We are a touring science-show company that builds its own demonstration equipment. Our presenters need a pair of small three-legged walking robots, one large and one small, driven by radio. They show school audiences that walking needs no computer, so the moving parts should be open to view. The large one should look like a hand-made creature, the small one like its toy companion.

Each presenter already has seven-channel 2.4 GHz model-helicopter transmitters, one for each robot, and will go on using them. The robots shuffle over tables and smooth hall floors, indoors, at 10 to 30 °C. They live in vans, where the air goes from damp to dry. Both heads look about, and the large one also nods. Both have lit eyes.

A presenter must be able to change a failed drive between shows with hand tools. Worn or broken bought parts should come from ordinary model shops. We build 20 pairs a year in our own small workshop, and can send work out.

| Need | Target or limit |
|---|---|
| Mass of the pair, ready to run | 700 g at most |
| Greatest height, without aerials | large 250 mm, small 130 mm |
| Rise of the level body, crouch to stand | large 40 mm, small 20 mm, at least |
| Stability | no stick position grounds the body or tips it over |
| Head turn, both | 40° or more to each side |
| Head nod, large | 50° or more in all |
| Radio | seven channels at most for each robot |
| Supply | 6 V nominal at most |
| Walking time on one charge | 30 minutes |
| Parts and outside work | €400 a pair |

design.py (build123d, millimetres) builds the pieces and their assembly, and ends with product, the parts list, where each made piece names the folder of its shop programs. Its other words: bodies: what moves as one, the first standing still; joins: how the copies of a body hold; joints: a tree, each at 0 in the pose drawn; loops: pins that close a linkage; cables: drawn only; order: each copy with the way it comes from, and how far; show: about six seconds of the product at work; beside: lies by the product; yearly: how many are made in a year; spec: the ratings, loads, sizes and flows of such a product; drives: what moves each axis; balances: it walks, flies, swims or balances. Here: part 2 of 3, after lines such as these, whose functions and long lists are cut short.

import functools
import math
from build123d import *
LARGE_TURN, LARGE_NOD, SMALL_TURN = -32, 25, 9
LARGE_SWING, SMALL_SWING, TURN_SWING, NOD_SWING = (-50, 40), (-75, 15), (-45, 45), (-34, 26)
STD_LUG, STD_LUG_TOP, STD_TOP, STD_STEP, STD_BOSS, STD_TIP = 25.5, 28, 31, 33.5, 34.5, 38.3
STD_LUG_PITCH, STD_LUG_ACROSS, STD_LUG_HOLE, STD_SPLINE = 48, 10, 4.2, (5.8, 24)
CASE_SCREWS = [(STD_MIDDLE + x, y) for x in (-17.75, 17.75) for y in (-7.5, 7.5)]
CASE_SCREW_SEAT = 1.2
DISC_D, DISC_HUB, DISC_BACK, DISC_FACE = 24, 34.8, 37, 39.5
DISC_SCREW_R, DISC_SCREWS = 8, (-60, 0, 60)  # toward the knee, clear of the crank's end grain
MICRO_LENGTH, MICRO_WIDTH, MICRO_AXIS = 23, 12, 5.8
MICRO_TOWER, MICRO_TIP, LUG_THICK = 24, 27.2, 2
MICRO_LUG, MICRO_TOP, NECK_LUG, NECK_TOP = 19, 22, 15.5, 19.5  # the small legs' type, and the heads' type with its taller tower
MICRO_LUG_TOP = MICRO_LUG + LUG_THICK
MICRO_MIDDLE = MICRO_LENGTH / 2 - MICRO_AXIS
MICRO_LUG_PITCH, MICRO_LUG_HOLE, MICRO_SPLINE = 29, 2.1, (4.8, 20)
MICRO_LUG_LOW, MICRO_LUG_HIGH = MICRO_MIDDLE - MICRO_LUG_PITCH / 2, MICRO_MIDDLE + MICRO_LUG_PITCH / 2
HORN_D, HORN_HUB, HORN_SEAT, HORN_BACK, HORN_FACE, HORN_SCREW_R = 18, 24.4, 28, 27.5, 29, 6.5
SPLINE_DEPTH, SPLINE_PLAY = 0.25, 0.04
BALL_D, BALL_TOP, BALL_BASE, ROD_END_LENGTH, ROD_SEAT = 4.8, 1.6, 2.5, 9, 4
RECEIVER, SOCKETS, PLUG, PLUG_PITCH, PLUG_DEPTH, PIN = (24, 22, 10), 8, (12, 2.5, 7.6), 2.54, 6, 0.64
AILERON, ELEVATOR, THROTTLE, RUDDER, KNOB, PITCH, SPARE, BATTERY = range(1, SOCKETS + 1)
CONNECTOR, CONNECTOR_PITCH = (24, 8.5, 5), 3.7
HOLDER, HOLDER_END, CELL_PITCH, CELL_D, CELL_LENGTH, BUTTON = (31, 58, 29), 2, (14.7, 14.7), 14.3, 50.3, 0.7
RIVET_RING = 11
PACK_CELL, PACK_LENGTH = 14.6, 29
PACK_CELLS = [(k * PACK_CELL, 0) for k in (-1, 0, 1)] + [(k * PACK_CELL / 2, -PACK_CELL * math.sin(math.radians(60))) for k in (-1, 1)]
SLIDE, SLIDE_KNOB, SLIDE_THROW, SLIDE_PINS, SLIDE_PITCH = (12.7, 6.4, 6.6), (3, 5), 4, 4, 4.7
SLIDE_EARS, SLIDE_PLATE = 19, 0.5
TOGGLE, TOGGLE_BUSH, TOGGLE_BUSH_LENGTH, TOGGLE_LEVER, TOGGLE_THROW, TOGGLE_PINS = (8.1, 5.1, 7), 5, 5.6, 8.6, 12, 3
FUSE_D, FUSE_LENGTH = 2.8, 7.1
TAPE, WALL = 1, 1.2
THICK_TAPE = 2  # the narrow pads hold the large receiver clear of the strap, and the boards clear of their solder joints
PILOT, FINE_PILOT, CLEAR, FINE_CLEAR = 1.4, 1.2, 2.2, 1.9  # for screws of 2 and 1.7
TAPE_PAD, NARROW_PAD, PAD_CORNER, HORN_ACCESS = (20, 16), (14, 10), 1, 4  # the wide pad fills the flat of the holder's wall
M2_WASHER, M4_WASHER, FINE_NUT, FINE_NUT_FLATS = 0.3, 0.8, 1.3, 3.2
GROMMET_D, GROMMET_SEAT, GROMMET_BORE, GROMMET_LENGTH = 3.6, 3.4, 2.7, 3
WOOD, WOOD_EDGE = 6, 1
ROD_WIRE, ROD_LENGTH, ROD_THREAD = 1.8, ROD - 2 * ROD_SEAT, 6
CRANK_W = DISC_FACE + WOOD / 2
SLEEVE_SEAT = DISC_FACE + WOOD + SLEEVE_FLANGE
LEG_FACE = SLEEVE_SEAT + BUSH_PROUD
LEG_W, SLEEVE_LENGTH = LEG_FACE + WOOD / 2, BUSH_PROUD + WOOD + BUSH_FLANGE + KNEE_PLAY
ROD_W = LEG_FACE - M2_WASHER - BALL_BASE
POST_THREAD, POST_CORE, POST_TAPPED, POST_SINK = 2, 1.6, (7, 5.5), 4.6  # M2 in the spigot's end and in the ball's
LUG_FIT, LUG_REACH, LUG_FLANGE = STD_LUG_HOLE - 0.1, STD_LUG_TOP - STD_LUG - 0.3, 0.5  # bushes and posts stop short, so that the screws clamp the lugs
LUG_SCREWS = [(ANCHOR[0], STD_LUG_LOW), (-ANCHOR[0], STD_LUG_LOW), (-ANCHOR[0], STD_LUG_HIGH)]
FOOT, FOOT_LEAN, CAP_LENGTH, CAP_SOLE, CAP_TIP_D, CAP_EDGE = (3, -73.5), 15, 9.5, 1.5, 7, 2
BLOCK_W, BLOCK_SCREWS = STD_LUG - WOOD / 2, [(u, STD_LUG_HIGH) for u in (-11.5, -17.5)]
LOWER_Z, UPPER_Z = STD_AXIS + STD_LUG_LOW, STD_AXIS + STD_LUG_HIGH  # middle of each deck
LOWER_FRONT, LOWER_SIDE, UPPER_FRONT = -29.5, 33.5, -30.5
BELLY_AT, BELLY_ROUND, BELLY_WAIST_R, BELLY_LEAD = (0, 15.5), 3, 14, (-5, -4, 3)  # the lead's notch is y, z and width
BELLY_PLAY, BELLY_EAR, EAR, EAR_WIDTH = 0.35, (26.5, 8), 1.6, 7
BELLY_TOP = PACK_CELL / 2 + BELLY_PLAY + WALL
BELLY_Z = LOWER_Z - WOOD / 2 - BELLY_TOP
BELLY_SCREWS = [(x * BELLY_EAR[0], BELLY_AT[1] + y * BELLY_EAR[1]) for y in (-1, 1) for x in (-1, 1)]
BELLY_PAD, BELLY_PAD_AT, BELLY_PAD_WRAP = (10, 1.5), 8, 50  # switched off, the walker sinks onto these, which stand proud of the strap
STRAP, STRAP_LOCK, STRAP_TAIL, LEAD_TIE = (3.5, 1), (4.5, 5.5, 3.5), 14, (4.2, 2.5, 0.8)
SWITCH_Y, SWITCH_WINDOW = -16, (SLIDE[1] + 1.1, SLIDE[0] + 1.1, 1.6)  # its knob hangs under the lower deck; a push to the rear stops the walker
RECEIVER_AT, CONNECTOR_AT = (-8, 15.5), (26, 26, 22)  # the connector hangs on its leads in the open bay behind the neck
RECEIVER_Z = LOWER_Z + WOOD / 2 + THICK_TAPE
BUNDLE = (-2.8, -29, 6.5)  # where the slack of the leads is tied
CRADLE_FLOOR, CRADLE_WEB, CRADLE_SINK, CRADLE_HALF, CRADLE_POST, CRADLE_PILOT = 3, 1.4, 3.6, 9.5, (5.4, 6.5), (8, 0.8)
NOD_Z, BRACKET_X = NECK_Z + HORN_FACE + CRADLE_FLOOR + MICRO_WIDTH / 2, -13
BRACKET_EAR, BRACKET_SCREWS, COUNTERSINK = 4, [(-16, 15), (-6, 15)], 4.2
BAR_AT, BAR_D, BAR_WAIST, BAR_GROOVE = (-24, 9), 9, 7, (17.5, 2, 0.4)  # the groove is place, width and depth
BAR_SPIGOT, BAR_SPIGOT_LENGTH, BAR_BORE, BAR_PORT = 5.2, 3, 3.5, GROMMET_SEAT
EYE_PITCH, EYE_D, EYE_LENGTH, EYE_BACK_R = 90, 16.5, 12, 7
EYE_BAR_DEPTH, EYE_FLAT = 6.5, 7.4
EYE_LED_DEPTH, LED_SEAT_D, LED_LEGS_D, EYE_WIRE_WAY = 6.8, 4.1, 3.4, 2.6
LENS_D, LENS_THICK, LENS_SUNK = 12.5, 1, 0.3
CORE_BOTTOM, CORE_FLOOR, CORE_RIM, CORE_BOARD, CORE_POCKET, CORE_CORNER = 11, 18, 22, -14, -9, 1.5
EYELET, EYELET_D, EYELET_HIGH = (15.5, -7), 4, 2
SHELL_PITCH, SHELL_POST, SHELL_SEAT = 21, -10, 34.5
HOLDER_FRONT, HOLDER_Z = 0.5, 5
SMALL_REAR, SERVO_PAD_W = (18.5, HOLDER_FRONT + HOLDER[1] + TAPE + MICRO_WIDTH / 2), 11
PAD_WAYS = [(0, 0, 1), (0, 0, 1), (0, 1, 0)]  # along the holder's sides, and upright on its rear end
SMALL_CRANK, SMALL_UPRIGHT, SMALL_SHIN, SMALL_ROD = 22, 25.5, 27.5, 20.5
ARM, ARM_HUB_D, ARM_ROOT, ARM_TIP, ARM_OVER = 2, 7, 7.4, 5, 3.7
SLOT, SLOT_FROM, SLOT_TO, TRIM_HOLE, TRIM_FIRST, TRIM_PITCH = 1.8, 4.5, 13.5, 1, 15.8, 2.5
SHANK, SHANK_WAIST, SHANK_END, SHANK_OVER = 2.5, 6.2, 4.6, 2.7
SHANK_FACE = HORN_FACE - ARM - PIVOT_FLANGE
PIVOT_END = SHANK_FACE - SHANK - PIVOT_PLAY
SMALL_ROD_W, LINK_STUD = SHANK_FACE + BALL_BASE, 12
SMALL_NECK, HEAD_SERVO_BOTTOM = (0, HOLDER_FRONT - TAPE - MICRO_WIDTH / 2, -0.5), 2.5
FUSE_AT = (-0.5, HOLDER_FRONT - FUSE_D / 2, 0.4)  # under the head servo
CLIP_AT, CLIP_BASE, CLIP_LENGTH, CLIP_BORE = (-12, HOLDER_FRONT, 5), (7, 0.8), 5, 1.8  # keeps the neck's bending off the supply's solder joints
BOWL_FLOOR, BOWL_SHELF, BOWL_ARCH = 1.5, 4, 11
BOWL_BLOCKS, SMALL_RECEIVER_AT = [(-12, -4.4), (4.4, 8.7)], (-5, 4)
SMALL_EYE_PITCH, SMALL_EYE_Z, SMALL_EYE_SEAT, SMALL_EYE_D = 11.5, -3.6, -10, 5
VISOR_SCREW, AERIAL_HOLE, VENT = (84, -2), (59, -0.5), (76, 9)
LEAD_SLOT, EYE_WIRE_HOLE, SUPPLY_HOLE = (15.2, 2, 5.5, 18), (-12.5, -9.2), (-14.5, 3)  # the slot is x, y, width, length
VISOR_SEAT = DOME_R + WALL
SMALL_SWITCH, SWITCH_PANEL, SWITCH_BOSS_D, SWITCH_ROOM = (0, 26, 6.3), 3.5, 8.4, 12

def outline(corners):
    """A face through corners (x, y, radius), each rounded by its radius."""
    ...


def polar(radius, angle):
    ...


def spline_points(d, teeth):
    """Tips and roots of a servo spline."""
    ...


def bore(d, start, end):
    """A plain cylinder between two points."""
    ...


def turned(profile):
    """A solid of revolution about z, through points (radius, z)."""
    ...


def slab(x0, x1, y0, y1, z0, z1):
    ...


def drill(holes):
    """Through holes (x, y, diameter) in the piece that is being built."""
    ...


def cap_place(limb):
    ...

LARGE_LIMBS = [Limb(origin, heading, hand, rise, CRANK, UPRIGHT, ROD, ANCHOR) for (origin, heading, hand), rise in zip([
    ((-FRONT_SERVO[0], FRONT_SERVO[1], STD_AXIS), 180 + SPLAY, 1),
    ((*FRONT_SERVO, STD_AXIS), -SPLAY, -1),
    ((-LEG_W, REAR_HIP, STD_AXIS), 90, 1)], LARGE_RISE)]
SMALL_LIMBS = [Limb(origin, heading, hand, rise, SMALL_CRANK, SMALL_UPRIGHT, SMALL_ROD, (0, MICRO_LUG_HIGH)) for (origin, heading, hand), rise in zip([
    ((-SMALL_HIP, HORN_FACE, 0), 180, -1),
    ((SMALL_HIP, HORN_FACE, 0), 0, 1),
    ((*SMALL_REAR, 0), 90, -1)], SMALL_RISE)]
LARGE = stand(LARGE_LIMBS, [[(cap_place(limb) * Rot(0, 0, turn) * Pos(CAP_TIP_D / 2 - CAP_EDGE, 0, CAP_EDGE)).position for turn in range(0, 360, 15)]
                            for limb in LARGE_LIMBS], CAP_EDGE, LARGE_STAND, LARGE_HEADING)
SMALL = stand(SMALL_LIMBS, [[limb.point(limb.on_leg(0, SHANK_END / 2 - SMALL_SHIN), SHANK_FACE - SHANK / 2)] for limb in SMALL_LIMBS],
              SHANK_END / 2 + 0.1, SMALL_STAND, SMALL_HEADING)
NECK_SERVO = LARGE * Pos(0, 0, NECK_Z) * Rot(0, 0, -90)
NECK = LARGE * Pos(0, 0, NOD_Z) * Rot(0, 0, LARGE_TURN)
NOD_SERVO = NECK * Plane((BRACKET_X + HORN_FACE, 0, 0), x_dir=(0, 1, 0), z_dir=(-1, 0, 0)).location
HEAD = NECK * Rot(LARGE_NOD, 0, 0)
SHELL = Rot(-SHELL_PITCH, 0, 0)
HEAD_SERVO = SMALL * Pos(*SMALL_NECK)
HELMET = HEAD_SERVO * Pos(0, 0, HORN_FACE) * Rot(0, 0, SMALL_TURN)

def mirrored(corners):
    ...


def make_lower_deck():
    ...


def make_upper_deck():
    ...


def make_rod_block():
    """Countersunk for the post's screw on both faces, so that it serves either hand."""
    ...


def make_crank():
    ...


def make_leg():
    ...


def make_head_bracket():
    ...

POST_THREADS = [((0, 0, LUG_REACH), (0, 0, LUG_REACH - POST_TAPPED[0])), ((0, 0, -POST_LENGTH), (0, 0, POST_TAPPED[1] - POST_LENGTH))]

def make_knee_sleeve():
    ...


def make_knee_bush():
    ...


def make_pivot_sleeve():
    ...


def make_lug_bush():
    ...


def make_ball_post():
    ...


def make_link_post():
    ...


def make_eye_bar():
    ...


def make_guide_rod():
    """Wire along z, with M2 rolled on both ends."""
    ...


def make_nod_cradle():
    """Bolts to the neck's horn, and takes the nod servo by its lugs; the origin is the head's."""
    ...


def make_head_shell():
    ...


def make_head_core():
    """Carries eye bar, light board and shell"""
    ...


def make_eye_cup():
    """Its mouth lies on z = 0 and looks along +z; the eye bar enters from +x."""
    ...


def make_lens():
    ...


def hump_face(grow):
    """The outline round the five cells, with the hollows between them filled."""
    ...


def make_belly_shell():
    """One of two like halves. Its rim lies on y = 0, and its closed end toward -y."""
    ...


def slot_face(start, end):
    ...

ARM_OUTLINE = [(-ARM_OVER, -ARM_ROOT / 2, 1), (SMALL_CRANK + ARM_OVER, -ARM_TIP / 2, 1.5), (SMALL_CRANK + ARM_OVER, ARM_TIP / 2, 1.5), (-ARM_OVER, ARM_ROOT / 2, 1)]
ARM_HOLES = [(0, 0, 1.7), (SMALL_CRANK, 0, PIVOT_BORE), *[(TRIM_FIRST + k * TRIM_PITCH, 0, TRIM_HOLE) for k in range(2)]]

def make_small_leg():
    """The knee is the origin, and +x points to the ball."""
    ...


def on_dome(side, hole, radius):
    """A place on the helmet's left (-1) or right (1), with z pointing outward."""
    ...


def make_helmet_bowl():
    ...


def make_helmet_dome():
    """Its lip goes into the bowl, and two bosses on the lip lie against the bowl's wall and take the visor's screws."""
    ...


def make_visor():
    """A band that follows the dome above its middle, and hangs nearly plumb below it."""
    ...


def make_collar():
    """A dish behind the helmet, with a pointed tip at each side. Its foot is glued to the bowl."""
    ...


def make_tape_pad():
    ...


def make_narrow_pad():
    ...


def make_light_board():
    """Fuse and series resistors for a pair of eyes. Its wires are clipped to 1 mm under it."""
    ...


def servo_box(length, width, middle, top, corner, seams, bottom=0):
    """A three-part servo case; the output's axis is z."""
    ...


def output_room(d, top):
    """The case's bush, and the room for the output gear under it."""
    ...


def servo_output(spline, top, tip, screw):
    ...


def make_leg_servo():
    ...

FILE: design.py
def make_micro_servo(top=MICRO_TOP, lug=MICRO_LUG, bottom=0):
    with BuildPart() as part:
        add(servo_box(MICRO_LENGTH, MICRO_WIDTH, MICRO_MIDDLE, top, 1, (bottom + 3, 14), bottom))
        if lug:
            with BuildSketch(Plane.XY.offset(lug)):
                with Locations((MICRO_MIDDLE, 0)):
                    RectangleRounded(MICRO_LUG_PITCH + 6, MICRO_WIDTH - 3, 2.5)
                with Locations((MICRO_LUG_LOW, 0), (MICRO_LUG_HIGH, 0)):
                    Circle(MICRO_LUG_HOLE / 2, mode=Mode.SUBTRACT)
            extrude(amount=LUG_THICK)
        add([bore(11, (0, 0, top), (0, 0, MICRO_TOWER)), bore(6, (6, 0, top), (6, 0, MICRO_TOWER - 1))])
        add(output_room(MICRO_SPLINE[0], MICRO_TOWER), mode=Mode.SUBTRACT)
    return part.part


def horn(spline, d, hub_d, hub, tip, back, face, holes):
    """A disc horn at its height on the servo; holes are (x, y, diameter)."""
    with BuildPart() as part:
        add([bore(hub_d, (0, 0, hub), (0, 0, face)), bore(d, (0, 0, back), (0, 0, face))])
        with BuildSketch(Plane.XY.offset(hub)):
            Polygon(*spline_points(spline[0] + SPLINE_PLAY, spline[1]), align=None)
        extrude(amount=tip - hub, mode=Mode.SUBTRACT)
        add([bore(size, (x, y, hub), (x, y, face)) for x, y, size in holes], mode=Mode.SUBTRACT)
    return part.part


def make_disc_horn():
    spare = [(*polar(radius, turn), 1.2) for radius in (DISC_SCREW_R - 1, DISC_D / 2 - 2) for turn in (30, 90, 140, 180, 220, 270, 330)]
    screws = [(*polar(DISC_SCREW_R, turn), FINE_CLEAR) for turn in DISC_SCREWS]
    return horn(STD_SPLINE, DISC_D, 9, DISC_HUB, STD_TIP, DISC_BACK, DISC_FACE, [(0, 0, 2.7), *screws, *spare])


def make_micro_horn():
    holes = [(0, 0, 1.7), *[(0, way * HORN_SCREW_R, FINE_CLEAR) for way in (-1, 1)], *[(way * HORN_SCREW_R, 0, 1.3) for way in (-1, 1)]]
    with BuildPart() as part:
        add(horn(MICRO_SPLINE, HORN_D, 7, HORN_HUB, MICRO_TIP, HORN_BACK, HORN_FACE, holes))
        add(bore(3.8, (0, 0, HORN_SEAT), (0, 0, HORN_FACE)), mode=Mode.SUBTRACT)
    return part.part


def make_small_crank():
    """A servo's slotted arm. Its front face lies on z = 0; the hub points to +z."""
    face, slot = outline(ARM_OUTLINE), slot_face(SLOT_FROM, SLOT_TO)
    with BuildPart() as part:
        extrude(face, ARM)
        Cylinder(ARM_HUB_D / 2, HORN_FACE - HORN_HUB, align=(Align.CENTER, Align.CENTER, Align.MIN))
        with BuildSketch(Plane.XY.offset(HORN_FACE - MICRO_TIP)):
            Polygon(*spline_points(MICRO_SPLINE[0] + SPLINE_PLAY, MICRO_SPLINE[1]), align=None)
        extrude(amount=MICRO_TIP - HORN_HUB, mode=Mode.SUBTRACT)
        extrude(slot, ARM, mode=Mode.SUBTRACT)
        drill(ARM_HOLES)
    return part.part


def make_rod_end():
    """The ball's centre is the origin; the shank points to +x."""
    with BuildPart() as part:
        Cylinder(3.3, 2.6)
        fillet(part.edges().filter_by(GeomType.CIRCLE), 0.6)
        add(Rot(0, 90, 0) * turned([(0, 2.6), (1.2, 2.6), (1.55, 5), (1.55, ROD_END_LENGTH), (0, ROD_END_LENGTH)]))
        Sphere(BALL_D / 2 + 0.03, mode=Mode.SUBTRACT)
        add(bore(2, (ROD_SEAT - 0.6, 0, 0), (ROD_END_LENGTH, 0, 0)), mode=Mode.SUBTRACT)
    return part.part


def make_ball():
    with BuildPart() as part:
        Sphere(BALL_D / 2)
        Box(6, 6, 2 * BALL_TOP, mode=Mode.INTERSECT)
        add(bore(3.4, (0, 0, -BALL_BASE), (0, 0, 0)))
        add(bore(2.1, (0, 0, -3), (0, 0, 3)), mode=Mode.SUBTRACT)
    return part.part


def make_lug_eyelet():
    """A tubular rivet of 2 x 0.25, its end rolled over behind the lug."""
    wall, back = 0.25, LUG_THICK + 0.3
    return turned([(1 - wall, -wall), (1.8, -wall), (1.8, 0), (1, 0), (1, LUG_THICK), (1.5, LUG_THICK), (1.5, back), (1 - wall, back)])


def make_foot_cap():
    with BuildPart() as part:
        add(turned([(0, 0), (CAP_TIP_D / 2, 0), (4.3, CAP_LENGTH), (3.3, CAP_LENGTH), (2.9, CAP_SOLE), (0, CAP_SOLE)]))
        fillet(part.edges().filter_by(GeomType.CIRCLE).sort_by(Axis.Z)[0], CAP_EDGE)
    return part.part


def make_pack():
    face = hump_face(0)
    with BuildPart() as part:
        extrude(Plane.XZ * face, PACK_LENGTH / 2, both=True)
        fillet(part.faces().filter_by(Plane.XZ).edges(), 1.8)
    return part.part


def make_belly_pad():
    """A strip stuck round the belly's two lower lobes."""
    (width, thick), skin, (left, right) = BELLY_PAD, BELLY_PLAY + WALL, (Vector(cell) for cell in PACK_CELLS[3:])
    wrap = Face(Wire.make_polygon([right, left, left + polar(3 * PACK_CELL, -90 - BELLY_PAD_WRAP), right + polar(3 * PACK_CELL, BELLY_PAD_WRAP - 90)]))
    band = (hump_face(skin + thick) - hump_face(skin)) & wrap
    with BuildPart() as part:
        extrude(Plane.XZ * band.face(), width / 2, both=True)
    return part.part


def make_strap():
    """A cable tie, drawn tight round the lower deck and the belly. Its lock and tail hang at the left."""
    width, thick = STRAP
    band = outline(strap_corners(thick)) - outline(strap_corners(0))
    high, low = (Vector(x, 0, z) for x, z, _ in strap_corners(thick / 2)[-2:])
    lock = Plane(high + (low - high) * 0.25, x_dir=low - high, z_dir=(low - high).cross(Vector(0, -1, 0)))
    with BuildPart() as part:
        extrude(Plane.XZ * band.face(), width / 2, both=True)
        with Locations(lock * Pos(0, 0, STRAP_LOCK[2] / 2 - thick)):
            Box(*STRAP_LOCK)
        with Locations(lock * Pos(0, 0, thick) * Rot(0, -20, 0)):
            Box(STRAP_TAIL, width, thick, align=(Align.MIN, Align.CENTER, Align.CENTER))
    return part.part


def make_lead_clip():
    """Its adhesive base lies on z = 0, and the lead runs along x."""
    (side, thick), r = CLIP_BASE, CLIP_BORE / 2
    with BuildPart() as part:
        with BuildSketch():
            RectangleRounded(side, side, 1)
        extrude(amount=thick)
        with BuildSketch(Plane.YZ):
            with Locations((0, thick + r)):
                Circle(r + thick - 0.1)
                Circle(r, mode=Mode.SUBTRACT)
                Rectangle(r - 0.2, 2 * CLIP_BORE, align=(Align.CENTER, Align.MIN), mode=Mode.SUBTRACT)
        extrude(amount=CLIP_LENGTH / 2, both=True)
    return part.part


def make_lead_tie():
    """A small cable tie round a lead that runs along z."""
    d, width, thick = LEAD_TIE
    with BuildPart() as part:
        with BuildSketch():
            Circle(d / 2 + thick)
            with Locations((d / 2 + 1.5, 0)):
                Rectangle(3, 3)
            Circle(d / 2, mode=Mode.SUBTRACT)
        extrude(amount=width / 2, both=True)
    return part.part


def strap_corners(grow):
    r, (cx, cy) = BELLY_TOP + 0.03 + grow, PACK_CELLS[4]
    side, top, edge = LOWER_SIDE + 0.03 + grow, BELLY_TOP + WOOD + 0.03 + grow, WOOD_EDGE + grow
    heel = Vector(LOWER_SIDE - WOOD_EDGE, BELLY_TOP + WOOD_EDGE)
    span = heel - Vector(cx, cy)
    slope = math.atan2(span.Y, span.X) + math.asin((BELLY_TOP - WOOD_EDGE) / span.length)
    right = [(cx + r * math.tan(slope / 2), cy - r, r), (side, heel.Y - (edge + 0.03) * math.tan(math.pi / 4 - slope / 2), edge), (side, top, edge)]
    return right + mirrored(right)


def make_receiver():
    """It stands on z = 0, with its sockets at +x."""
    length, width, high = RECEIVER
    with BuildPart() as part:
        Box(*RECEIVER, align=(Align.CENTER, Align.CENTER, Align.MIN))
        fillet(part.edges().filter_by(Axis.X), 0.8)
        half = SOCKETS / 2 * PLUG_PITCH + 0.02
        add(slab(length / 2 - PLUG_DEPTH, length / 2, -half, half, (high - PLUG[2]) / 2 - 0.02, (high + PLUG[2]) / 2 + 0.02), mode=Mode.SUBTRACT)
        with BuildSketch(Plane.YZ.offset(length / 2 - PLUG_DEPTH)):
            with Locations((0, high / 2)), GridLocations(PLUG_PITCH, PLUG_PITCH, SOCKETS, 3):
                Rectangle(PIN, PIN)
        extrude(amount=PLUG_DEPTH - 0.5)
    return part.part


def make_plug():
    """A servo plug along x, keyed by two bevels."""
    with BuildPart() as part:
        Box(*PLUG, align=(Align.MIN, Align.CENTER, Align.CENTER))
        chamfer(part.edges().filter_by(Axis.X).group_by(Axis.Y)[0], 0.6)
        with BuildSketch(Plane.YZ):
            with GridLocations(0, PLUG_PITCH, 1, 3):
                Rectangle(PIN - 0.03, PIN - 0.03)
        extrude(amount=PLUG_DEPTH, mode=Mode.SUBTRACT)
    return part.part


def make_connector():
    """A mated two-pin socket and plug along x from the origin, each with a rib for the fingers."""
    length, width, high = CONNECTOR
    with BuildPart() as part:
        Box(length, width - 1.2, high - 1.2, align=(Align.MIN, Align.CENTER, Align.CENTER))
        Box(0.6 * length, width, high, align=(Align.MIN, Align.CENTER, Align.CENTER))
        with Locations((0.6, 0), (length - 0.6, 0)):
            Box(1.2, width, high + 1.2)
    return part.part


def make_toggle():
    """The panel's back lies on z = 0. The lever throws along x, and stands toward +x."""
    with BuildPart() as part:
        Box(*TOGGLE, align=(Align.CENTER, Align.CENTER, Align.MAX))
        add([slab(k * PLUG_PITCH - 0.3, k * PLUG_PITCH + 0.3, -0.8, 0.8, -TOGGLE[2] - TOGGLE_PINS, -TOGGLE[2]) for k in (-1, 0, 1)])
        add(bore(TOGGLE_BUSH, (0, 0, 0), (0, 0, TOGGLE_BUSH_LENGTH)))
        add(Pos(0, 0, TOGGLE_BUSH_LENGTH) * Rot(0, TOGGLE_THROW, 0) * turned([(0, -1), (1, -1), (1.3, TOGGLE_LEVER - 1), (0.8, TOGGLE_LEVER), (0, TOGGLE_LEVER)]))
    return part.part


def make_slide_switch():
    """Its ears lie under z = 0, with the body above them and the knob below. The knob slides along x, and stands at +x."""
    (_, width, high), (knob, reach) = SLIDE, SLIDE_KNOB
    with BuildPart() as part:
        with BuildSketch():
            RectangleRounded(SLIDE_EARS + 4.5, width, 2)
            with GridLocations(SLIDE_EARS, 0, 2, 1):
                Circle(FINE_CLEAR / 2, mode=Mode.SUBTRACT)
            SlotCenterToCenter(SLIDE_THROW, knob + 0.4, mode=Mode.SUBTRACT)
        extrude(amount=-SLIDE_PLATE)
        Box(*SLIDE, align=(Align.CENTER, Align.CENTER, Align.MIN))
        add(bore(knob, (SLIDE_THROW / 2, 0, 0), (SLIDE_THROW / 2, 0, -SLIDE_PLATE - reach)))
        fillet(part.faces().sort_by(Axis.Z)[0].edges(), 0.6)
        add([slab(k * SLIDE_PITCH - 0.4, k * SLIDE_PITCH + 0.4, -0.6, 0.6, high, high + SLIDE_PINS) for k in (-1, 0, 1)])
    return part.part


CELLS = [(x * CELL_PITCH[0] / 2, z * CELL_PITCH[1] / 2, -x * z) for z in (-1, 1) for x in (-1, 1)]  # x, z, and 1 where plus is in front
CELL_LINKS = [(CELLS[0], CELLS[2], -1), (CELLS[2], CELLS[3], 1), (CELLS[3], CELLS[1], -1)]  # 1 at the front end


def make_holder():
    """About its middle, with the cells along y; two go in from above and two from below."""
    width, length, high = HOLDER
    room = length / 2 - HOLDER_END
    with BuildPart() as part:
        with BuildSketch(Plane.XZ):
            RectangleRounded(width, high, 6.5)
        extrude(amount=length / 2, both=True)
        add([slab(-width, width, -room, room, z, z + 10) for z in (10.3, -20.3)], mode=Mode.SUBTRACT)
        for x, z, _ in CELLS:
            add([bore(CELL_D + 0.35, (x, -room, z), (x, room, z)), bore(2.5, (x, -length, z), (x, length, z))], mode=Mode.SUBTRACT)
            add([bore(4.6, (x, way * (length / 2 - 0.6), z), (x, way * length, z)) for way in (-1, 1)], mode=Mode.SUBTRACT)
        # A moulded ring round each rivet in front
        with BuildSketch(Plane.XZ.offset(length / 2)):
            with Locations(*[(x, z) for x, z, _ in CELLS]):
                Circle(RIVET_RING / 2)
                Circle(RIVET_RING / 2 - 0.4, mode=Mode.SUBTRACT)
        extrude(amount=-0.2, mode=Mode.SUBTRACT)
        # Grooves for the wires that put the cells in series
        add([bore(1.2, (a[0], way * (0.7 - room), a[1]), (b[0], way * (0.7 - room), b[1])) for a, b, way in CELL_LINKS], mode=Mode.SUBTRACT)
    return part.part


def contact(reach, tip_r):
    """A hollow rivet through the holder's end (z = 0 is its inside), with a button or a conical spring on it."""
    return turned([(0, reach), (0, -1), (0.8, -1), (0.8, -HOLDER_END), (2.25, -HOLDER_END), (2.25, 0.6 - HOLDER_END), (1.25, 0.6 - HOLDER_END), (1.25, 0), (4, 0), (tip_r, reach)])


def screw_body(d, length, point):
    """The shank, from z = 0 down."""
    tip = (0.1 * d, 0.8 * d) if point else (0.38 * d, 0.12 * d)
    return [(0, -length), (tip[0], -length), (d / 2, tip[1] - length)]


def pan_screw(d, length, point=False):
    """ISO 7045, or with a point its self-tapping kin."""
    head, high = (1.9 * d, 0.83 * d) if point else (2 * d, 0.8 * d)
    with BuildPart() as part:
        add(turned([*screw_body(d, length, point), (d / 2, 0), (head / 2, 0), (head / 2, high), (0, high)]))
        fillet(part.edges().filter_by(GeomType.CIRCLE).sort_by(Axis.Z)[-1], high / 2)
        with BuildSketch(Plane.XY.offset(high)):
            Rectangle(0.5 * head, 0.12 * head)
            Rectangle(0.12 * head, 0.5 * head)
        extrude(amount=-0.6 * high, mode=Mode.SUBTRACT)
    return part.part


def wood_screw(d, length):
    with BuildPart() as part:
        add(turned([*screw_body(d, length, True), (d / 2, -d / 2), (d, 0), (0, 0)]))
        with BuildSketch():
            Rectangle(d, d / 4)
            Rectangle(d / 4, d)
        extrude(amount=-d / 3, mode=Mode.SUBTRACT)
    return part.part


def countersunk_screw(d, length):
    """ISO 10642."""
    head = 1.12 * d
    with BuildPart() as part:
        add(turned([*screw_body(d, length, False), (d / 2, d / 2 - head), (head, 0), (0, 0)]))
        with BuildSketch():
            RegularPolygon(0.325 * d, 6, major_radius=False)
        extrude(amount=-0.4 * d, mode=Mode.SUBTRACT)
    return part.part


def button_screw(d, length):
    with BuildPart() as part:
        add(turned([*screw_body(d, length, False), (d / 2, 0), (0.95 * d, 0), (0.95 * d, 0.1 * d), (0.75 * d, 0.38 * d), (0.42 * d, 0.55 * d), (0, 0.55 * d)]))
        with BuildSketch(Plane.XY.offset(0.55 * d)):
            RegularPolygon(0.31 * d, 6, major_radius=False)
        extrude(amount=-0.35 * d, mode=Mode.SUBTRACT)
    return part.part


def nut(d, flats, high, collar=0):
    with BuildPart() as part:
        with BuildSketch():
            RegularPolygon(flats / 2, 6, major_radius=False)
        extrude(amount=high)
        if collar:
            add(turned([(0, high), (0.47 * flats, high), (0.47 * flats, high + collar - 0.5), (0.4 * flats, high + collar), (0, high + collar)]))
        add(bore(d, (0, 0, 0), (0, 0, high + collar)), mode=Mode.SUBTRACT)
    return part.part


def washer(hole, d, thick):
    return turned([(hole / 2, 0), (d / 2, 0), (d / 2, thick), (hole / 2, thick)])


def led(d, high):
    with BuildPart() as part:
        add([bore(d + 0.8, (0, 0, 0), (0, 0, 1)), bore(d, (0, 0, 0), (0, 0, high - d / 2)), slab(-1.5, 1.5, -0.25, 0.25, -4, 0)])
        with Locations((0, 0, high - d / 2)):
            Sphere(d / 2, arc_size1=0, align=(Align.CENTER, Align.CENTER, Align.MIN))
    return part.part


def make_cell():
    return turned([(0, 0), (6.75, 0), (CELL_D / 2, 0.5), (CELL_D / 2, 48.6), (6.75, 49.1), (2.55, 49.1), (2.55, CELL_LENGTH), (0, CELL_LENGTH)])


# ================================================================ places
HIP, FLIP = (0, 0), Rot(180, 0, 0)
BELLY = LARGE * Pos(*BELLY_AT, BELLY_Z)
BATTERY_CONNECTOR = LARGE * Pos(*CONNECTOR_AT) * Rot(0, 0, 180)
LARGE_RECEIVER = LARGE * Pos(*RECEIVER_AT, RECEIVER_Z)
LARGE_SWITCH = LARGE * Pos(0, SWITCH_Y, LOWER_Z - WOOD / 2) * Rot(0, 0, -90)
LARGE_BOARD = HEAD * Pos(0, CORE_BOARD, CORE_FLOOR + THICK_TAPE) * Rot(0, 0, 180)
BRACKET = HEAD * Plane((BRACKET_X - WOOD / 2, 0, 0), x_dir=(0, -1, 0), z_dir=(-1, 0, 0)).location
EYES = [HEAD * Plane((side * EYE_PITCH / 2, BAR_AT[0] - EYE_BAR_DEPTH, BAR_AT[1]), x_dir=(-side, 0, 0), z_dir=(0, -1, 0)).location for side in (-1, 1)]
NECK_OUTPUT, NOD_OUTPUT, HEAD_OUTPUT = NECK_SERVO * Rot(0, 0, LARGE_TURN), NOD_SERVO * Rot(0, 0, -LARGE_NOD), HEAD_SERVO * Rot(0, 0, SMALL_TURN + 90)
PACK_HOLDER = SMALL * Pos(0, HOLDER_FRONT + HOLDER[1] / 2, HOLDER_Z)
SMALL_RECEIVER = HELMET * Pos(*SMALL_RECEIVER_AT, BOWL_SHELF + TAPE)
SMALL_BOARD = SMALL_RECEIVER * Pos(0, 0, RECEIVER[2] + THICK_TAPE) * Rot(0, 0, 180)
SMALL_TOGGLE = HELMET * Plane(SMALL_SWITCH, x_dir=(0, 0, 1), z_dir=(0, 1, 0)).location  # it throws along the neck's axis, and down is off
SUPPLY_CLIP = SMALL * Plane(CLIP_AT, x_dir=(0, 0, 1), z_dir=(0, -1, 0)).location
GROMMETS = [HEAD * Pos(0, BAR_AT[0], BAR_AT[1] + BAR_BORE / 2), HELMET * Pos(*SUPPLY_HOLE, BOWL_FLOOR - GROMMET_LENGTH)]
LARGE_SOCKETS, SMALL_SOCKETS = range(1, SOCKETS + 1), (AILERON, ELEVATOR, RUDDER, KNOB, PITCH, BATTERY)
FUSE = SMALL * Pos(*FUSE_AT) * Rot(0, 90, 0)
SMALL_EYES = [HELMET * Pos(side * SMALL_EYE_PITCH / 2, SMALL_EYE_SEAT + 1, SMALL_EYE_Z) * Rot(90, 0, 0) for side in (-1, 1)]
LEAD_TIES = [LARGE * Plane(BUNDLE, x_dir=(0, -1, 0), z_dir=(-3, 0, 2.4)).location, HEAD * Pos(*EYELET, CORE_BOTTOM + EYELET_HIGH + LEAD_TIE[1] / 2) * Rot(0, 0, 90)]
RODS = [(limb, ROD_W, 1, -1) for limb in LARGE_LIMBS] + [(limb, SMALL_ROD_W, 1, 1) for limb in SMALL_LIMBS]  # and which way each ball faces


def socket_y(slot):
    return (slot - (SOCKETS + 1) / 2) * PLUG_PITCH


def socket(receiver, slot):
    """The place of a plug in one of a receiver's sockets."""
    return receiver * Pos(RECEIVER[0] / 2 - PLUG_DEPTH, socket_y(slot), RECEIVER[2] / 2)


def cell_end(x, z, way):
    """The inside of the holder's front (1) or rear (-1) end, with z toward the cell."""
    return PACK_HOLDER * Pos(x, way * (HOLDER_END - HOLDER[1] / 2), z) * Rot(-90 * way, 0, 0)


if __name__ == "__main__":
    deck_low, deck_high, block, crank, leg, bracket = make_lower_deck(), make_upper_deck(), make_rod_block(), make_crank(), make_leg(), make_head_bracket()
    leg_servo, micro_servo, belly_pad, post_screw = make_leg_servo(), make_micro_servo(), make_belly_pad(), countersunk_screw(2, 12)
    leg_output, micro_output = servo_output(STD_SPLINE, STD_BOSS, STD_TIP, 2.5), servo_output(MICRO_SPLINE, MICRO_TOWER, MICRO_TIP, 1.6)
    disc_horn, micro_horn, rod_end, ball, guide_rod = make_disc_horn(), make_micro_horn(), make_rod_end(), make_ball(), make_guide_rod()
    knee_sleeve, knee_bush, lug_bush, ball_post, foot_cap = make_knee_sleeve(), make_knee_bush(), make_lug_bush(), make_ball_post(), make_foot_cap()
    small_crank, small_leg, pivot_sleeve, link_post = make_small_crank(), make_small_leg(), make_pivot_sleeve(), make_link_post()
    belly_shell, eye_cup, lens, tape_pad, narrow_pad, board = make_belly_shell(), make_eye_cup(), make_lens(), make_tape_pad(), make_narrow_pad(), make_light_board()
    receiver, plug, cell, lead_tie, sleeve = make_receiver(), make_plug(), make_cell(), make_lead_tie(), washer(GROMMET_BORE, GROMMET_D, GROMMET_LENGTH)
    button, spring = contact(BUTTON, 3), contact(HOLDER[1] - 2 * HOLDER_END - CELL_LENGTH - BUTTON, 2.2)
    screw, tapping = functools.cache(pan_screw), functools.cache(lambda d, length: pan_screw(d, length, True))
    knee_bolt, bracket_screw, white_led, red_led = button_screw(4, 22), wood_screw(2, 12), led(3, 5.2), led(5, 8.6)
    knee_nut, m2_nut, lug_eyelet = nut(4, 7, 3.2, 1.8), nut(2, 4, 1.6, 0.6), make_lug_eyelet()
    knee_washer, m2_washer = washer(4.3, 9, M4_WASHER), washer(2.2, 5, M2_WASHER)
    pivot_washer, fine_nut = washer(1.7, 4, M2_WASHER), nut(1.6, FINE_NUT_FLATS, FINE_NUT)
    link_stud = turned([(0, -LINK_STUD), (1, -LINK_STUD), (1, 0), (0, 0)])
    outer = SLEEVE_SEAT + SLEEVE_LENGTH
    assembly = Compound(children=[
        LARGE * Pos(0, 0, LOWER_Z) * deck_low,  # Lower deck-1
        LARGE * Pos(0, 0, UPPER_Z) * deck_high,  # Upper deck-1
        *[limb.flat(HIP, BLOCK_W) * block for limb in LARGE_LIMBS],  # Rod block
        *[limb.axial(hole, STD_LUG) * tapping(2, 16) for limb in LARGE_LIMBS for hole in BLOCK_SCREWS],  # Block screw
        *[limb.axial(HIP, 0, turn=90) * leg_servo for limb in LARGE_LIMBS],  # Leg servo
        *[limb.axial(HIP, 0, turn=limb.rise) * leg_output for limb in LARGE_LIMBS],  # Leg servo output
        *[limb.axial((y, x), CASE_SCREW_SEAT, -1) * screw(1.6, 16) for limb in LARGE_LIMBS for x, y in CASE_SCREWS],  # Case screw

        *[limb.axial(hole, STD_LUG_TOP, -1) * lug_bush for limb in LARGE_LIMBS for hole in LUG_SCREWS],  # Lug bush
        *[limb.axial(hole, STD_LUG_TOP + LUG_FLANGE) * tapping(2, 12) for limb in LARGE_LIMBS for hole in LUG_SCREWS[:2]],  # Lower lug screw
        *[limb.axial(LUG_SCREWS[2], STD_LUG_TOP + LUG_FLANGE) * tapping(2, 8) for limb in LARGE_LIMBS],  # Upper lug screw
        *[limb.axial(HIP, 0, turn=limb.rise) * disc_horn for limb in LARGE_LIMBS],  # Disc horn
        *[limb.axial(HIP, DISC_FACE) * screw(2.5, 6) for limb in LARGE_LIMBS],  # Disc screw
        *[limb.flat(HIP, CRANK_W, limb.rise) * crank for limb in LARGE_LIMBS],  # Crank
        *[limb.axial(limb.on_crank(*polar(DISC_SCREW_R, turn)), DISC_BACK, -1) * tapping(1.7, 8) for limb in LARGE_LIMBS for turn in DISC_SCREWS],  # Crank screw
        *[limb.axial(limb.knee, SLEEVE_SEAT) * knee_sleeve for limb in LARGE_LIMBS],  # Knee sleeve
        *[limb.axial(limb.knee, w) * knee_washer for limb in LARGE_LIMBS for w in (outer, DISC_FACE - M4_WASHER)],  # Knee washer
        *[limb.axial(limb.knee, outer + M4_WASHER) * knee_bolt for limb in LARGE_LIMBS],  # Knee bolt
        *[limb.axial(limb.knee, DISC_FACE - M4_WASHER, -1) * knee_nut for limb in LARGE_LIMBS],  # Knee nut
        *[limb.flat(limb.knee, LEG_W, limb.lean) * leg for limb in LARGE_LIMBS],  # Leg
        *[limb.axial(limb.knee, LEG_FACE + WOOD, -1) * knee_bush for limb in LARGE_LIMBS],  # Knee bush
        *[cap_place(limb) * foot_cap for limb in LARGE_LIMBS],  # Foot cap
        *[limb.axial(limb.anchor, STD_LUG_TOP, -1) * ball_post for limb in LARGE_LIMBS],  # Ball post
        *[limb.axial(limb.anchor, STD_LUG - WOOD + POST_SINK / 2 - 1.12 * POST_THREAD, -1) * post_screw for limb in LARGE_LIMBS],  # Post screw
        *[limb.axial(limb.anchor, ROD_W + BALL_TOP) * screw(2, 8) for limb in LARGE_LIMBS],  # Post ball screw
        *[limb.axial(limb.top, ROD_W - BALL_TOP, -1) * screw(2, 14) for limb in LARGE_LIMBS],  # Leg ball screw
        *[limb.axial(limb.top, w) * m2_washer for limb in LARGE_LIMBS for w in (LEG_FACE - M2_WASHER, LEG_FACE + WOOD)],  # Leg ball washer
        *[limb.axial(limb.top, LEG_FACE + WOOD + M2_WASHER) * m2_nut for limb in LARGE_LIMBS],  # Leg ball nut
        *[limb.flat(limb.anchor, ROD_W, limb.slope) * Pos(ROD_SEAT, 0) * Rot(0, 90, 0) * guide_rod for limb in LARGE_LIMBS],  # Guide rod
        *[limb.flat(at, w, limb.slope + turn) * rod_end for limb, w, _, _ in RODS for at, turn in ((limb.anchor, 0), (limb.top, 180))],  # Rod end
        *[limb.axial(at, w, way) * ball for limb, w, *ways in RODS for at, way in zip((limb.anchor, limb.top), ways)],  # Ball
        *[BELLY * Rot(0, 0, turn) * belly_shell for turn in (0, 180)],  # Belly shell
        BELLY * make_pack(),  # Battery pack-1
        *[LARGE * Pos(x, y, LOWER_Z - WOOD / 2 - EAR) * FLIP * tapping(2, 6.5) for x, y in BELLY_SCREWS],  # Belly screw
        BELLY * make_strap(),  # Belly strap-1
        *[BELLY * Pos(0, way * BELLY_PAD_AT) * belly_pad for way in (-1, 1)],  # Belly pad
        BATTERY_CONNECTOR * make_connector(),  # Battery connector-1
        *[place * lead_tie for place in LEAD_TIES],  # Lead tie
        SUPPLY_CLIP * make_lead_clip(),  # Lead clip-1
        LARGE_SWITCH * make_slide_switch(),  # Slide switch-1
        *[LARGE_SWITCH * Pos(way * SLIDE_EARS / 2, 0, -SLIDE_PLATE) * FLIP * tapping(1.7, 5) for way in (-1, 1)],  # Switch screw
        SMALL_TOGGLE * make_toggle(),  # Toggle switch-1
        SMALL_TOGGLE * Pos(0, 0, SWITCH_PANEL) * nut(TOGGLE_BUSH, 7, 1.6),  # Switch nut-1
        FUSE * bore(FUSE_D, (0, 0, -FUSE_LENGTH / 2), (0, 0, FUSE_LENGTH / 2)),  # Fuse-1
        *[place * receiver for place in (LARGE_RECEIVER, SMALL_RECEIVER)],  # Receiver
        *[socket(place, slot) * plug for place, slots in ((LARGE_RECEIVER, LARGE_SOCKETS), (SMALL_RECEIVER, SMALL_SOCKETS)) for slot in slots],  # Plug
        SMALL_RECEIVER * Pos((RECEIVER[0] - TAPE_PAD[0]) / 2, 0, -TAPE) * tape_pad,  # Tape pad-1
        *[place * board for place in (LARGE_BOARD, SMALL_BOARD)],  # Light board
        *[place * Pos(0, 0, -THICK_TAPE) * narrow_pad for place in (LARGE_BOARD, SMALL_BOARD, LARGE_RECEIVER * Pos(0, -7), LARGE_RECEIVER * Pos(0, 7))],  # Narrow pad
        NECK_SERVO * make_micro_servo(NECK_TOP, NECK_LUG),  # Neck servo-1
        NECK_OUTPUT * micro_output,  # Neck servo output-1
        *[NECK_SERVO * Pos(x, 0, NECK_LUG + LUG_THICK) * tapping(1.7, 8) for x in (MICRO_LUG_LOW, MICRO_LUG_HIGH)],  # Neck servo screw
        *[place * micro_horn for place in (NECK_OUTPUT, NOD_OUTPUT, HEAD_OUTPUT)],  # Micro horn
        *[place * Pos(0, 0, HORN_SEAT) * screw(1.6, 5) for place in (NECK_OUTPUT, NOD_OUTPUT, HEAD_OUTPUT)],  # Horn screw
        NECK * make_nod_cradle(),  # Nod cradle-1
        *[NECK_OUTPUT * Pos(0, y, HORN_FACE + CRADLE_WEB) * screw(1.6, 5) for y in (-HORN_SCREW_R, HORN_SCREW_R)],  # Cradle screw
        *[NECK_OUTPUT * Pos(0, y, HORN_BACK) * FLIP * fine_nut for y in (-HORN_SCREW_R, HORN_SCREW_R)],  # Cradle nut
        NOD_SERVO * make_micro_servo(NECK_TOP, NECK_LUG, HEAD_SERVO_BOTTOM),  # Nod servo-1
        NOD_OUTPUT * micro_output,  # Nod servo output-1
        *[NOD_SERVO * Pos(x, 0, NECK_LUG) * FLIP * tapping(1.7, 8) for x in (MICRO_LUG_LOW, MICRO_LUG_HIGH)],  # Nod servo screw
        BRACKET * bracket,  # Head bracket-1
        *[NOD_OUTPUT * Pos(0, y, HORN_BACK) * FLIP * tapping(1.7, 6.5) for y in (-HORN_SCREW_R, HORN_SCREW_R)],  # Nod horn screw
        *[BRACKET * Pos(-y, z, WOOD / 2 - 0.1) * bracket_screw for y, z in BRACKET_SCREWS],  # Bracket screw
        HEAD * make_head_core(),  # Head core-1
        HEAD * make_head_shell(),  # Head shell-1
        HEAD * SHELL * Pos(0, SHELL_POST, SHELL_SEAT) * tapping(2, 8),  # Crown screw-1
        HEAD * Pos(0, *BAR_AT) * Plane((0, 0, 0), x_dir=(0, 1, 0), z_dir=(1, 0, 0)).location * make_eye_bar(),  # Eye bar-1
        *[place * sleeve for place in GROMMETS],  # Grommet
        *[place * eye_cup for place in EYES],  # Eye cup
        *[place * Pos(0, 0, -LENS_SUNK - LENS_THICK) * lens for place in EYES],  # Lens
        *[place * Pos(0, 0, -EYE_LED_DEPTH) * white_led for place in EYES],  # White LED
        PACK_HOLDER * make_holder(),  # Cell holder-1
        *[cell_end(x, z, way) * button for x, z, way in CELLS],  # Plus contact
        *[cell_end(x, z, -way) * spring for x, z, way in CELLS],  # Minus contact
        *[cell_end(x, z, way) * Pos(0, 0, BUTTON + CELL_LENGTH) * FLIP * cell for x, z, way in CELLS],  # Cell
        *[limb.frame * Plane((-MICRO_WIDTH / 2, HOLDER_Z, limb.hand * SERVO_PAD_W), x_dir=along, z_dir=(-1, 0, 0)).location * tape_pad for limb, along in zip(SMALL_LIMBS, PAD_WAYS)],  # Tape pad
        HEAD_SERVO * Pos(MICRO_MIDDLE - 0.7, MICRO_WIDTH / 2, 11) * Rot(-90, 0, 0) * tape_pad,  # Tape pad-5
        *[limb.axial(HIP, 0, turn=90) * micro_servo for limb in SMALL_LIMBS],  # Micro servo
        *[limb.axial(HIP, 0, turn=limb.rise) * micro_output for limb in SMALL_LIMBS],  # Micro servo output
        HEAD_SERVO * make_micro_servo(NECK_TOP, None, HEAD_SERVO_BOTTOM),  # Head servo-1
        HEAD_OUTPUT * micro_output,  # Head servo output-1
        *[limb.axial(HIP, HORN_FACE, -1, limb.rise) * small_crank for limb in SMALL_LIMBS],  # Small crank
        *[limb.axial(HIP, HORN_FACE) * screw(1.6, 6) for limb in SMALL_LIMBS],  # Small crank screw
        *[limb.axial(limb.knee, SHANK_FACE, -1) * pivot_sleeve for limb in SMALL_LIMBS],  # Pivot sleeve
        *[limb.axial(limb.knee, HORN_FACE) * screw(1.6, 8) for limb in SMALL_LIMBS],  # Pivot screw
        *[limb.axial(limb.knee, PIVOT_END, -1) * pivot_washer for limb in SMALL_LIMBS],  # Pivot washer
        *[limb.axial(limb.knee, PIVOT_END - M2_WASHER, -1) * fine_nut for limb in SMALL_LIMBS],  # Pivot nut
        *[limb.axial(limb.knee, PIVOT_END - M2_WASHER - FINE_NUT, -1) * fine_nut for limb in SMALL_LIMBS],  # Pivot jam nut
        *[limb.axial(limb.knee, SHANK_FACE, -1, limb.lean + 90) * small_leg for limb in SMALL_LIMBS],  # Small leg
        *[limb.axial(limb.top, SMALL_ROD_W + BALL_TOP) * screw(2, 10) for limb in SMALL_LIMBS],  # Link ball screw
        *[limb.axial(limb.top, SHANK_FACE - SHANK, -1) * m2_nut for limb in SMALL_LIMBS],  # Link ball nut
        *[limb.axial(limb.anchor, MICRO_LUG_TOP) * link_post for limb in SMALL_LIMBS],  # Link post
        *[limb.axial(limb.anchor, MICRO_LUG, -1) * screw(2, 16) for limb in SMALL_LIMBS],  # Link post screw
        *[limb.axial(limb.anchor, SMALL_ROD_W + BALL_TOP) * m2_nut for limb in SMALL_LIMBS],  # Link post nut
        *[limb.axial((0, MICRO_LUG_LOW), MICRO_LUG_TOP, -1) * lug_eyelet for limb in SMALL_LIMBS],  # Lug eyelet
        *[limb.flat(limb.anchor, SMALL_ROD_W, limb.slope) * Pos((SMALL_ROD - LINK_STUD) / 2, 0) * Rot(0, -90, 0) * link_stud for limb in SMALL_LIMBS],  # Link stud
        HELMET * make_helmet_bowl(),  # Helmet bowl-1
        *[HEAD_OUTPUT * Pos(0, y, HORN_BACK) * FLIP * tapping(1.7, 5) for y in (-HORN_SCREW_R, HORN_SCREW_R)],  # Bowl screw
        HELMET * make_collar(),  # Collar-1
        HELMET * make_helmet_dome(),  # Helmet dome-1
        HELMET * make_visor(),  # Visor-1
        *[HELMET * on_dome(side, VISOR_SCREW, VISOR_SEAT) * tapping(1.7, 6.5) for side in (-1, 1)],  # Visor screw
        *[place * red_led for place in SMALL_EYES],  # Red LED
    ])


# ================================================================ the product
UP, DOWN, FRONT, BACK, RIGHT, LEFT = (0, 0, 1), (0, 0, -1), (0, -1, 0), (0, 1, 0), (1, 0, 0), (-1, 0, 0)
SIDES = ("left", "right", "rear")
LIMBS = [(f"{size} {side}", limb) for size, limbs in (("large", LARGE_LIMBS), ("small", SMALL_LIMBS)) for side, limb in zip(SIDES, limbs)]


def at(place, *point):
    return (place * Pos(*point)).position


def way(place, direction):
    return at(place, *direction) - place.position


def each(piece, *numbers):
    return [f"{piece}-{number}" for number in numbers]


def nth(k, *pieces):
    return [f"{piece}-{k}" for piece in pieces]


def pair(piece, k):
    return each(piece, 2 * k - 1, 2 * k)


def trio(piece, k):
    return each(piece, 3 * k - 2, 3 * k - 1, 3 * k)


def put(copies, direction, travel=25):
    return {"put": [copies] if isinstance(copies, str) else copies, "from": direction, "travel": travel}


def group(name, first, steps, direction, travel=40):
    """Built aside, then put on."""
    return [{"group": name, "steps": [{"put": [first] if isinstance(first, str) else first}, *steps]}, put(f"@{name}", direction, travel)]


def made(folder, material, finish):
    return {"folder": folder, "material": material, "finish": finish}


def bought(name, finish=None, material=None, grams=None, **more):
    return {"bought": name, **{key: value for key, value in (("finish", finish), ("material", material), ("grams", grams)) if value}, **more}


def thread(d, pitch, start, end, male=False):
    return {"male": male, "d": d, "pitch": pitch, "from": start, "to": end}


STANDARD_SERVO = "standard hobby servo 40 x 20, 6 V, 0.36 N m, 0.8 A stalled (DC motor, four spur stages, potentiometer, driver board)"
MICRO_SERVO = "micro hobby servo 23 x 12, 4.8 V, 0.08 N m, 0.6 A stalled (DC motor, four spur stages, potentiometer, driver board)"
NECK_SERVO_NAME = "micro hobby servo 23 x 12 with tall tower, 6 V, 0.1 N m, 0.7 A stalled"
NOD_SERVO_NAME = "micro hobby servo 23 x 12 with short case, 4.8 to 6 V, 0.08 N m, 0.6 A stalled"
HEAD_SERVO_NAME = "micro hobby servo 23 x 12 without lugs, 4.8 to 6 V, 0.08 N m, 0.6 A stalled"
BALL_LINK, CELL_HOLDER = "ball link M2 with 4.8 mm ball, self-locking nylon thread", "battery holder 4 x AA, square, with contacts"
BLACK, WHITE, TIMBER = "#1c1b1a plastic", "#f1ece0 plastic", "mahogany"
MICRO_THREAD = [thread(1.6, 0.35, (0, 0, MICRO_TIP), (0, 0, MICRO_TIP - 7))]
pieces = {
    **{name: made(name.lower().replace(" ", "_"), TIMBER, TIMBER) for name in ("Lower deck", "Upper deck", "Rod block", "Crank", "Leg", "Head bracket")},
    **{name: made(name.lower().replace(" ", "_"), "PA12", BLACK) for name in ("Head shell", "Belly shell", "Helmet bowl", "Helmet dome", "Visor", "Collar", "Nod cradle")},
    **{name: made(name.lower().replace(" ", "_"), "foam", "#d8d8d4 plastic") for name in ("Tape pad", "Narrow pad")},
    "Head core": made("head_core", "PA12", "#1f4fae plastic"),
    "Eye cup": made("eye_cup", "PA12", WHITE),
    "Lens": made("lens", "acrylic", "#c9dcff plastic"),
    "Eye bar": made("eye_bar", "aluminium 6061-T6", "black anodised"),
    "Knee sleeve": made("knee_sleeve", "stainless steel 303", "stainless steel 303"),
    "Knee bush": made("knee_bush", "brass C360", "brass"),
    "Pivot sleeve": made("pivot_sleeve", "brass C360", "brass"),
    "Lug bush": made("lug_bush", "brass C360", "brass"),
    "Ball post": {**made("ball_post", "aluminium 6061-T6", "aluminium"), "threads": [thread(POST_THREAD, 0.4, *span) for span in POST_THREADS]},
    "Link post": made("link_post", "aluminium 6061-T6", "aluminium"),
    "Guide rod": {**made("guide_rod", "stainless steel 304", "stainless steel 304"),
                  "threads": [thread(2, 0.4, (0, 0, z), (0, 0, z + ROD_THREAD), True) for z in (0, ROD_LENGTH - ROD_THREAD)]},
    "Small leg": made("small_leg", "acetal (POM)", WHITE),
    "Light board": made("light_board", "FR4", "blue"),
    "Leg servo": bought(STANDARD_SERVO, BLACK, "ABS", 39, threads=[thread(1.6, 0.35, (x, y, CASE_SCREW_SEAT), (x, y, 28)) for x, y in CASE_SCREWS]),
    "Leg servo output": bought(STANDARD_SERVO, WHITE, "PA6", 2, threads=[thread(2.5, 0.45, (0, 0, STD_TIP), (0, 0, STD_TIP - 7))]),
    "Micro servo": bought(MICRO_SERVO, BLACK, "ABS", 8.5),
    "Micro servo output": bought(MICRO_SERVO, WHITE, "PA6", 0.5, threads=MICRO_THREAD),
    "Neck servo": bought(NECK_SERVO_NAME, BLACK, "ABS", 8.5),
    "Neck servo output": bought(NECK_SERVO_NAME, WHITE, "PA6", 0.5, threads=MICRO_THREAD),
    "Nod servo": bought(NOD_SERVO_NAME, BLACK, "ABS", 8),
    "Nod servo output": bought(NOD_SERVO_NAME, WHITE, "PA6", 0.5, threads=MICRO_THREAD),
    "Head servo": bought(HEAD_SERVO_NAME, BLACK, "ABS", 8),
    "Head servo output": bought(HEAD_SERVO_NAME, WHITE, "PA6", 0.5, threads=MICRO_THREAD),
    "Disc horn": bought("servo disc horn 24 mm, 24-tooth spline", WHITE, "PA6", 1.3),
    "Micro horn": bought("micro servo disc horn 18 mm, 20-tooth spline", WHITE, "PA6", 0.5),
    "Small crank": bought("micro servo arm 22 mm, slotted, 20-tooth spline", WHITE, "PA6", 0.4),
    # The nylon grips the rod's thread; a link's length is set by half turns, with one end off its ball.
    "Rod end": bought(BALL_LINK, BLACK, "PA6", 0.1, threads=[thread(2, 0.4, (ROD_END_LENGTH, 0, 0), (ROD_SEAT - 0.6, 0, 0))]),
    "Ball": bought(BALL_LINK, "chrome", "stainless steel 303", 0.3),
    "Link stud": bought(f"ROD M2x{LINK_STUD}"),
    "Foot cap": bought("rubber end cap for 6 mm rod", "#8f8683 plastic", "rubber", 0.3),
    "Battery pack": bought("NiMH hump pack, five 2/3 AA cells, 6 V 700 mAh, with resettable fuse (1.75 A hold)", BLACK, None, 75),
    "Belly strap": bought("cable tie 3.5 x 250", BLACK, "PA6", 0.8, flexible=True),  # its tail is cut short once it is tight
    "Belly pad": bought("self-adhesive rubber strip 10 x 1.5, cut to length", "#101010 plastic", "rubber", 0.6),
    "Lead clip": bought("self-adhesive wire clip 7 x 7", BLACK, "PA6", 0.1),
    "Lead tie": bought("cable tie 2.5 x 100", BLACK, "PA6", 0.1, flexible=True),
    "Grommet": bought("silicone grommet sleeve 3.6 x 3", BLACK, "silicone", 0.02),
    "Cell holder": bought(CELL_HOLDER, BLACK, "ABS", 8),
    "Plus contact": bought(CELL_HOLDER, "chrome", "brass C260", 0.2),
    "Minus contact": bought(CELL_HOLDER, "chrome", "spring steel", 0.3),
    "Cell": bought("CELL AA", "#2a2a2c plastic", grams=27),  # NiMH, 1.2 V
    "Receiver": bought("RC receiver module 2.4 GHz, 7 channels and battery socket, 4 to 7 V, 5 A bus", BLACK, "ABS", 5),
    "Plug": bought("servo plug, 3 pins at 2.54 mm, 3 A", BLACK, "PA6", 0.3),
    "Battery connector": bought("2-pin wire-to-wire power connector at 3.7 mm, keyed, mated, 5 A", WHITE, "PA6", 1.2),
    "Fuse": bought("axial subminiature fuse 2.5 A, 2.8 x 7.1, sleeved", BLACK, None, 0.2),
    "Lug eyelet": bought("tubular rivet DIN 7340 A 2 x 0.25 x 3, nickel-plated", "chrome", "brass C260", 0.05, set=True),
    "Slide switch": bought("panel slide switch with ears, SPDT, 6 A at 28 V DC", "chrome", "steel DC01", 2.5),
    "Toggle switch": bought("subminiature toggle switch SMTS-102, 3 A, M5 bush", "chrome", "brass C360", 2, threads=[thread(TOGGLE_BUSH, 0.5, (0, 0, 0), (0, 0, TOGGLE_BUSH_LENGTH), True)]),
    "Switch nut": bought("switch panel nut M5 x 0.5", "chrome", "brass C360", 0.3, threads=[thread(TOGGLE_BUSH, 0.5, (0, 0, 0), (0, 0, 1.6))]),
    "White LED": bought("LED 3", "#dce8ff plastic"),
    "Red LED": bought("LED 5", "#f0202c plastic"),
    "Knee bolt": bought("ISO7380 M4x22", "zinc steel"),
    "Small crank screw": bought("ISO7045 M1.6x6", "blackened steel"),
    **{name: bought(standard) for standard, names in {
        "TAPPING 1.7x5": ["Bowl screw", "Switch screw"], "TAPPING 1.7x6.5": ["Nod horn screw", "Visor screw"], "TAPPING 1.7x8": ["Crank screw", "Neck servo screw", "Nod servo screw"],
        "TAPPING 2x6.5": ["Belly screw"], "TAPPING 2x8": ["Upper lug screw", "Crown screw"], "TAPPING 2x12": ["Lower lug screw"],
        "TAPPING 2x16": ["Block screw"], "ISO10642 M2x12": ["Post screw"], "WOOD 2x12": ["Bracket screw"],
        "ISO7045 M1.6x5": ["Horn screw", "Cradle screw"], "ISO7045 M1.6x8": ["Pivot screw"], "ISO7045 M1.6x16": ["Case screw"],
        "ISO7045 M2x8": ["Post ball screw"], "ISO7045 M2x10": ["Link ball screw"], "ISO7045 M2x14": ["Leg ball screw"], "ISO7045 M2x16": ["Link post screw"], "ISO7045 M2.5x6": ["Disc screw"],
        "ISO4032 M1.6": ["Pivot nut", "Pivot jam nut", "Cradle nut"], "ISO10511 M2": ["Leg ball nut", "Link ball nut", "Link post nut"], "ISO10511 M4": ["Knee nut"],
        "ISO7089 M1.6": ["Pivot washer"], "ISO7089 M2": ["Leg ball washer"], "ISO7089 M4": ["Knee washer"]}.items() for name in names},
}

bodies = {"chassis": ["Lower deck-1"]}
joints, loops, drives = [], [], []


def driven(name, on, moves, point, axis, swing, now, servo, k, stall, speed):
    """A servo's axis. Its rating is taken as a third of its stall torque, and its range is set at the transmitter."""
    joints.append({"name": name, "type": "hinge", "on": on, "moves": moves, "at": point, "axis": axis, "range": [swing[0] - now, swing[1] - now]})
    drives.append({"joint": name, "by": nth(k, servo, f"{servo} output"), "rated": round(stall / 3, 3), "peak": stall, "speed": speed, "brake": False})


for number, (name, limb) in enumerate(LIMBS, 1):
    k, large = (number - 1) % 3 + 1, number <= 3
    rod_w, knee_w = (ROD_W, LEG_W) if large else (SMALL_ROD_W, SHANK_FACE - SHANK / 2)
    if large:
        bodies[f"{name} crank"] = nth(k, "Leg servo output", "Disc horn", "Disc screw", "Crank", "Knee sleeve", "Knee bolt", "Knee nut") + trio("Crank screw", k) + pair("Knee washer", k)
        bodies[f"{name} leg"] = nth(k, "Leg", "Knee bush", "Foot cap", "Leg ball screw", "Leg ball nut") + pair("Leg ball washer", k)
        driven(f"{name} hip", "chassis", f"{name} crank", limb.point(HIP, STD_BOSS), limb.axis, LARGE_SWING, limb.rise, "Leg servo", k, 0.36, 300)
    else:
        bodies[f"{name} crank"] = nth(k, "Micro servo output", "Small crank", "Small crank screw", "Pivot sleeve", "Pivot screw", "Pivot washer", "Pivot nut", "Pivot jam nut")
        bodies[f"{name} leg"] = nth(k, "Small leg", "Link ball screw", "Link ball nut")
        driven(f"{name} hip", "chassis", f"{name} crank", limb.point(HIP, MICRO_TOWER), limb.axis, SMALL_SWING, limb.rise, "Micro servo", k, 0.08, 600)
    bodies[f"{name} leg"] += each("Ball", 2 * number)
    bodies[f"{name} rod"] = nth(k, "Guide rod" if large else "Link stud") + pair("Rod end", number)
    joints.append({"name": f"{name} knee", "type": "hinge", "on": f"{name} crank", "moves": f"{name} leg", "at": limb.point(limb.knee, knee_w), "axis": limb.axis})
    joints.append({"name": f"{name} guide", "type": "hinge", "on": "chassis", "moves": f"{name} rod", "at": limb.point(limb.anchor, rod_w), "axis": limb.axis})
    loops.append({"between": [f"{name} rod", f"{name} leg"], "type": "ball", "at": limb.point(limb.top, rod_w), "axis": limb.axis})

LARGE_PLUGS, SMALL_PLUGS = each("Plug", *LARGE_SOCKETS), each("Plug", *range(SOCKETS + 1, SOCKETS + 1 + len(SMALL_SOCKETS)))
bodies["large neck"] = nth(1, "Neck servo output", "Micro horn", "Horn screw", "Nod cradle", "Nod servo") + [copy for piece in ("Cradle screw", "Cradle nut", "Nod servo screw") for copy in pair(piece, 1)]
bodies["large head"] = (nth(1, "Nod servo output", "Head bracket", "Head core", "Head shell", "Crown screw", "Eye bar", "Grommet", "Light board", "Narrow pad") + nth(2, "Micro horn", "Horn screw", "Lead tie")
                        + [copy for piece in ("Nod horn screw", "Bracket screw", "Eye cup", "Lens", "White LED") for copy in pair(piece, 1)])
bodies["small head"] = (nth(1, "Helmet bowl", "Helmet dome", "Visor", "Collar", "Tape pad", "Toggle switch", "Switch nut", "Head servo output") + nth(3, "Micro horn", "Horn screw") + SMALL_PLUGS
                        + nth(2, "Grommet", "Receiver", "Light board", "Narrow pad")
                        + [copy for piece in ("Bowl screw", "Visor screw", "Red LED") for copy in pair(piece, 1)])
driven("large turn", "chassis", "large neck", at(NECK_SERVO, 0, 0, MICRO_TOWER), way(LARGE, UP), TURN_SWING, LARGE_TURN, "Neck servo", 1, 0.1, 600)
driven("large nod", "large neck", "large head", at(NOD_SERVO, 0, 0, MICRO_TOWER), way(NECK, RIGHT), NOD_SWING, LARGE_NOD, "Nod servo", 1, 0.08, 600)
driven("small turn", "chassis", "small head", at(HEAD_SERVO, 0, 0, MICRO_TOWER), way(SMALL, UP), TURN_SWING, SMALL_TURN, "Head servo", 1, 0.08, 600)
